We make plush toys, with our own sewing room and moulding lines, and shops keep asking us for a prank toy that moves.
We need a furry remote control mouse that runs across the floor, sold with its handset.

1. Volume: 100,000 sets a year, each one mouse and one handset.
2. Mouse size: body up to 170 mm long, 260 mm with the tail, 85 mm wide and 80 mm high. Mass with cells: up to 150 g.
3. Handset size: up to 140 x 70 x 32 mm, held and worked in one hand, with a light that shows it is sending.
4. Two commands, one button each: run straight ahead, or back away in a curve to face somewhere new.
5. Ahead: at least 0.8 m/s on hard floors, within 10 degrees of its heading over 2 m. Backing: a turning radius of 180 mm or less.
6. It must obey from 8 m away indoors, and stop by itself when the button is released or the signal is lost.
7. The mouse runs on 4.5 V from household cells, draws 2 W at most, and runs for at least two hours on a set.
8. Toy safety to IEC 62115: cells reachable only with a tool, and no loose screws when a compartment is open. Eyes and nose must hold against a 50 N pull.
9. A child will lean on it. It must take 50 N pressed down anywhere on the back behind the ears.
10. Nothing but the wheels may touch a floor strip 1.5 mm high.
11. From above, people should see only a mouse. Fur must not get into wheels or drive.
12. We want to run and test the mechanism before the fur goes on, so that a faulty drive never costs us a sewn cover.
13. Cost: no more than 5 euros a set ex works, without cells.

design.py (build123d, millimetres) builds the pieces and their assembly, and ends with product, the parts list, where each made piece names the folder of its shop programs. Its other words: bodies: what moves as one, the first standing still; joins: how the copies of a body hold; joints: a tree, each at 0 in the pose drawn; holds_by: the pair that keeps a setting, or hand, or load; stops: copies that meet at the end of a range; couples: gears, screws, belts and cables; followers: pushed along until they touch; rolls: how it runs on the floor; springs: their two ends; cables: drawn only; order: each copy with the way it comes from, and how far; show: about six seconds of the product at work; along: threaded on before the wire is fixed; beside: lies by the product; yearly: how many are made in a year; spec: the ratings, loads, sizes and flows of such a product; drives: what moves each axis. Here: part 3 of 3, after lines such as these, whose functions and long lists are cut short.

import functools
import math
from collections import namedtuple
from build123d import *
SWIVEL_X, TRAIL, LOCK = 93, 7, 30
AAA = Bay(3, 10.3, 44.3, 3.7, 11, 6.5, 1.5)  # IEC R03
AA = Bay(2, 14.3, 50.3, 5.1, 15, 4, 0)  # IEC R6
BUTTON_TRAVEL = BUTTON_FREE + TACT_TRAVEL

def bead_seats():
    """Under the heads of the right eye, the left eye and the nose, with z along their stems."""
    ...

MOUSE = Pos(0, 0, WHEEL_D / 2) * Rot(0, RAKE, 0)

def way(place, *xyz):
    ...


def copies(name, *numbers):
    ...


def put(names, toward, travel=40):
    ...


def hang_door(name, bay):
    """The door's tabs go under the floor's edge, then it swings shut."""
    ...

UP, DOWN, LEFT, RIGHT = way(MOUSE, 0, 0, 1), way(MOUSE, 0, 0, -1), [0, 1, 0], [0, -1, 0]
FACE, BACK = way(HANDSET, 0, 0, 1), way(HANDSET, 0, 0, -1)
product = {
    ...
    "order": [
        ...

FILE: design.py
        put("Axle gear-1", UP), put("@rear axle", LEFT, 70), put("@right wheel", RIGHT),
        {"group": "cluster", "steps": [put("Cluster gear-1", UP), put("Cluster pin-1", LEFT)]},
        put("@cluster", UP),
        {"group": "motor", "steps": [put(["Motor-1", "Motor shaft-1"], UP), put("Pinion-1", LEFT), put("Motor capacitor-1", UP)]},
        put("@motor", UP), put("Gearbox cover-1", UP), put(copies("Cover screw", 1, 2, 3), UP),
        {"group": "roller", "steps": [put("Front wheel-1", UP), put("Front tyre-1", LEFT)]},
        {"group": "swivel", "steps": [put("Front fork-1", UP), put("@roller", DOWN), put("Wheel pin-1", LEFT)]},
        put("@swivel", DOWN), put("Kingpin-1", UP),
        {"group": "receiver", "steps": [put("Receiver board-1", UP), put(["Supply socket-1", "Motor socket-1"], UP)]},
        put("@receiver", UP), put("Board screw-1", UP), put(["Supply plug-1", "Motor plug-1"], UP), put("Tail-1", UP),
        {"group": "sewn cover", "steps": [put("Fur cover-1", UP), put(copies("Ear", 1, 2), UP), put("Left fur flank-1", LEFT), put("Right fur flank-1", RIGHT), put("Hem-1", DOWN)]},
        {"group": "body", "steps": [
            put("Body shell-1", UP), put("@sewn cover", UP, 70),  # drawn over the glued shell; the hem is then turned in round the rim
            *[put(name, way(MOUSE, *seat.z_dir), 15) for name, seat in zip(("Eye-1", "Eye-2", "Nose-1"), bead_seats())]]},
        put("@body", UP, 60), put(copies("Shell screw", 1, 2, 3), DOWN, 50),
        put(copies("AAA cell", 1, 2, 3), DOWN), hang_door("Mouse door-1", AAA), put("Door screw-1", DOWN),
        {"group": "handset", "steps": [
            put("Handset front-1", FACE), put(copies("Button", 1, 2), BACK),
            {"group": "transmitter", "steps": [put("Transmitter board-1", BACK), put(["Tactile switch-1", "Switch plunger-1"], FACE), put(["Tactile switch-2", "Switch plunger-2"], FACE),
                                               put(["Lamp-1", "Supply socket-2"], BACK)]},
            put("@transmitter", BACK), put(copies("Board screw", 2, 3), BACK), put("Supply plug-2", BACK),
            {"group": "handset minus contact", "steps": [put("AA end contact-2", BACK), put("Contact spring-4", [0, 0, -1])]},
            {"group": "handset bridge", "steps": [put("AA bridge contact-1", BACK), put("Contact spring-5", [0, 0, 1])]},
            {"group": "rear shell", "steps": [put("Handset back-1", BACK), put("AA end contact-1", BACK), put("@handset minus contact", BACK), put("@handset bridge", BACK)]},
            put("@rear shell", BACK), put(copies("Shell screw", 4, 5, 6), BACK),
            put(copies("AA cell", 1, 2), BACK), hang_door("Handset door-1", AA), put("Door screw-2", BACK)]},
        put("@handset", [0, 0, 1]),
    ],
    "show": [
        {"move": {"ahead button": BUTTON_TRAVEL}, "seconds": 0.3},
        {"light": True, "seconds": 0.1},
        {"move": {"rear axle": 900}, "seconds": 1.2},
        {"move": {"ahead button": 0, "back button": BUTTON_TRAVEL}, "seconds": 0.4},
        {"move": {"swivel": LOCK, "rear axle": 860}, "seconds": 0.4},
        {"move": {"rear axle": 0}, "seconds": 3},
        {"move": {"back button": 0, "swivel": 0}, "seconds": 0.5},
        {"light": False, "seconds": 0.1},
    ],
    # The volts are the mouse's; the handset has its own 3 V
    "spec": {"grams": 126, "volts": 4.5, "watts": 1.8},
}
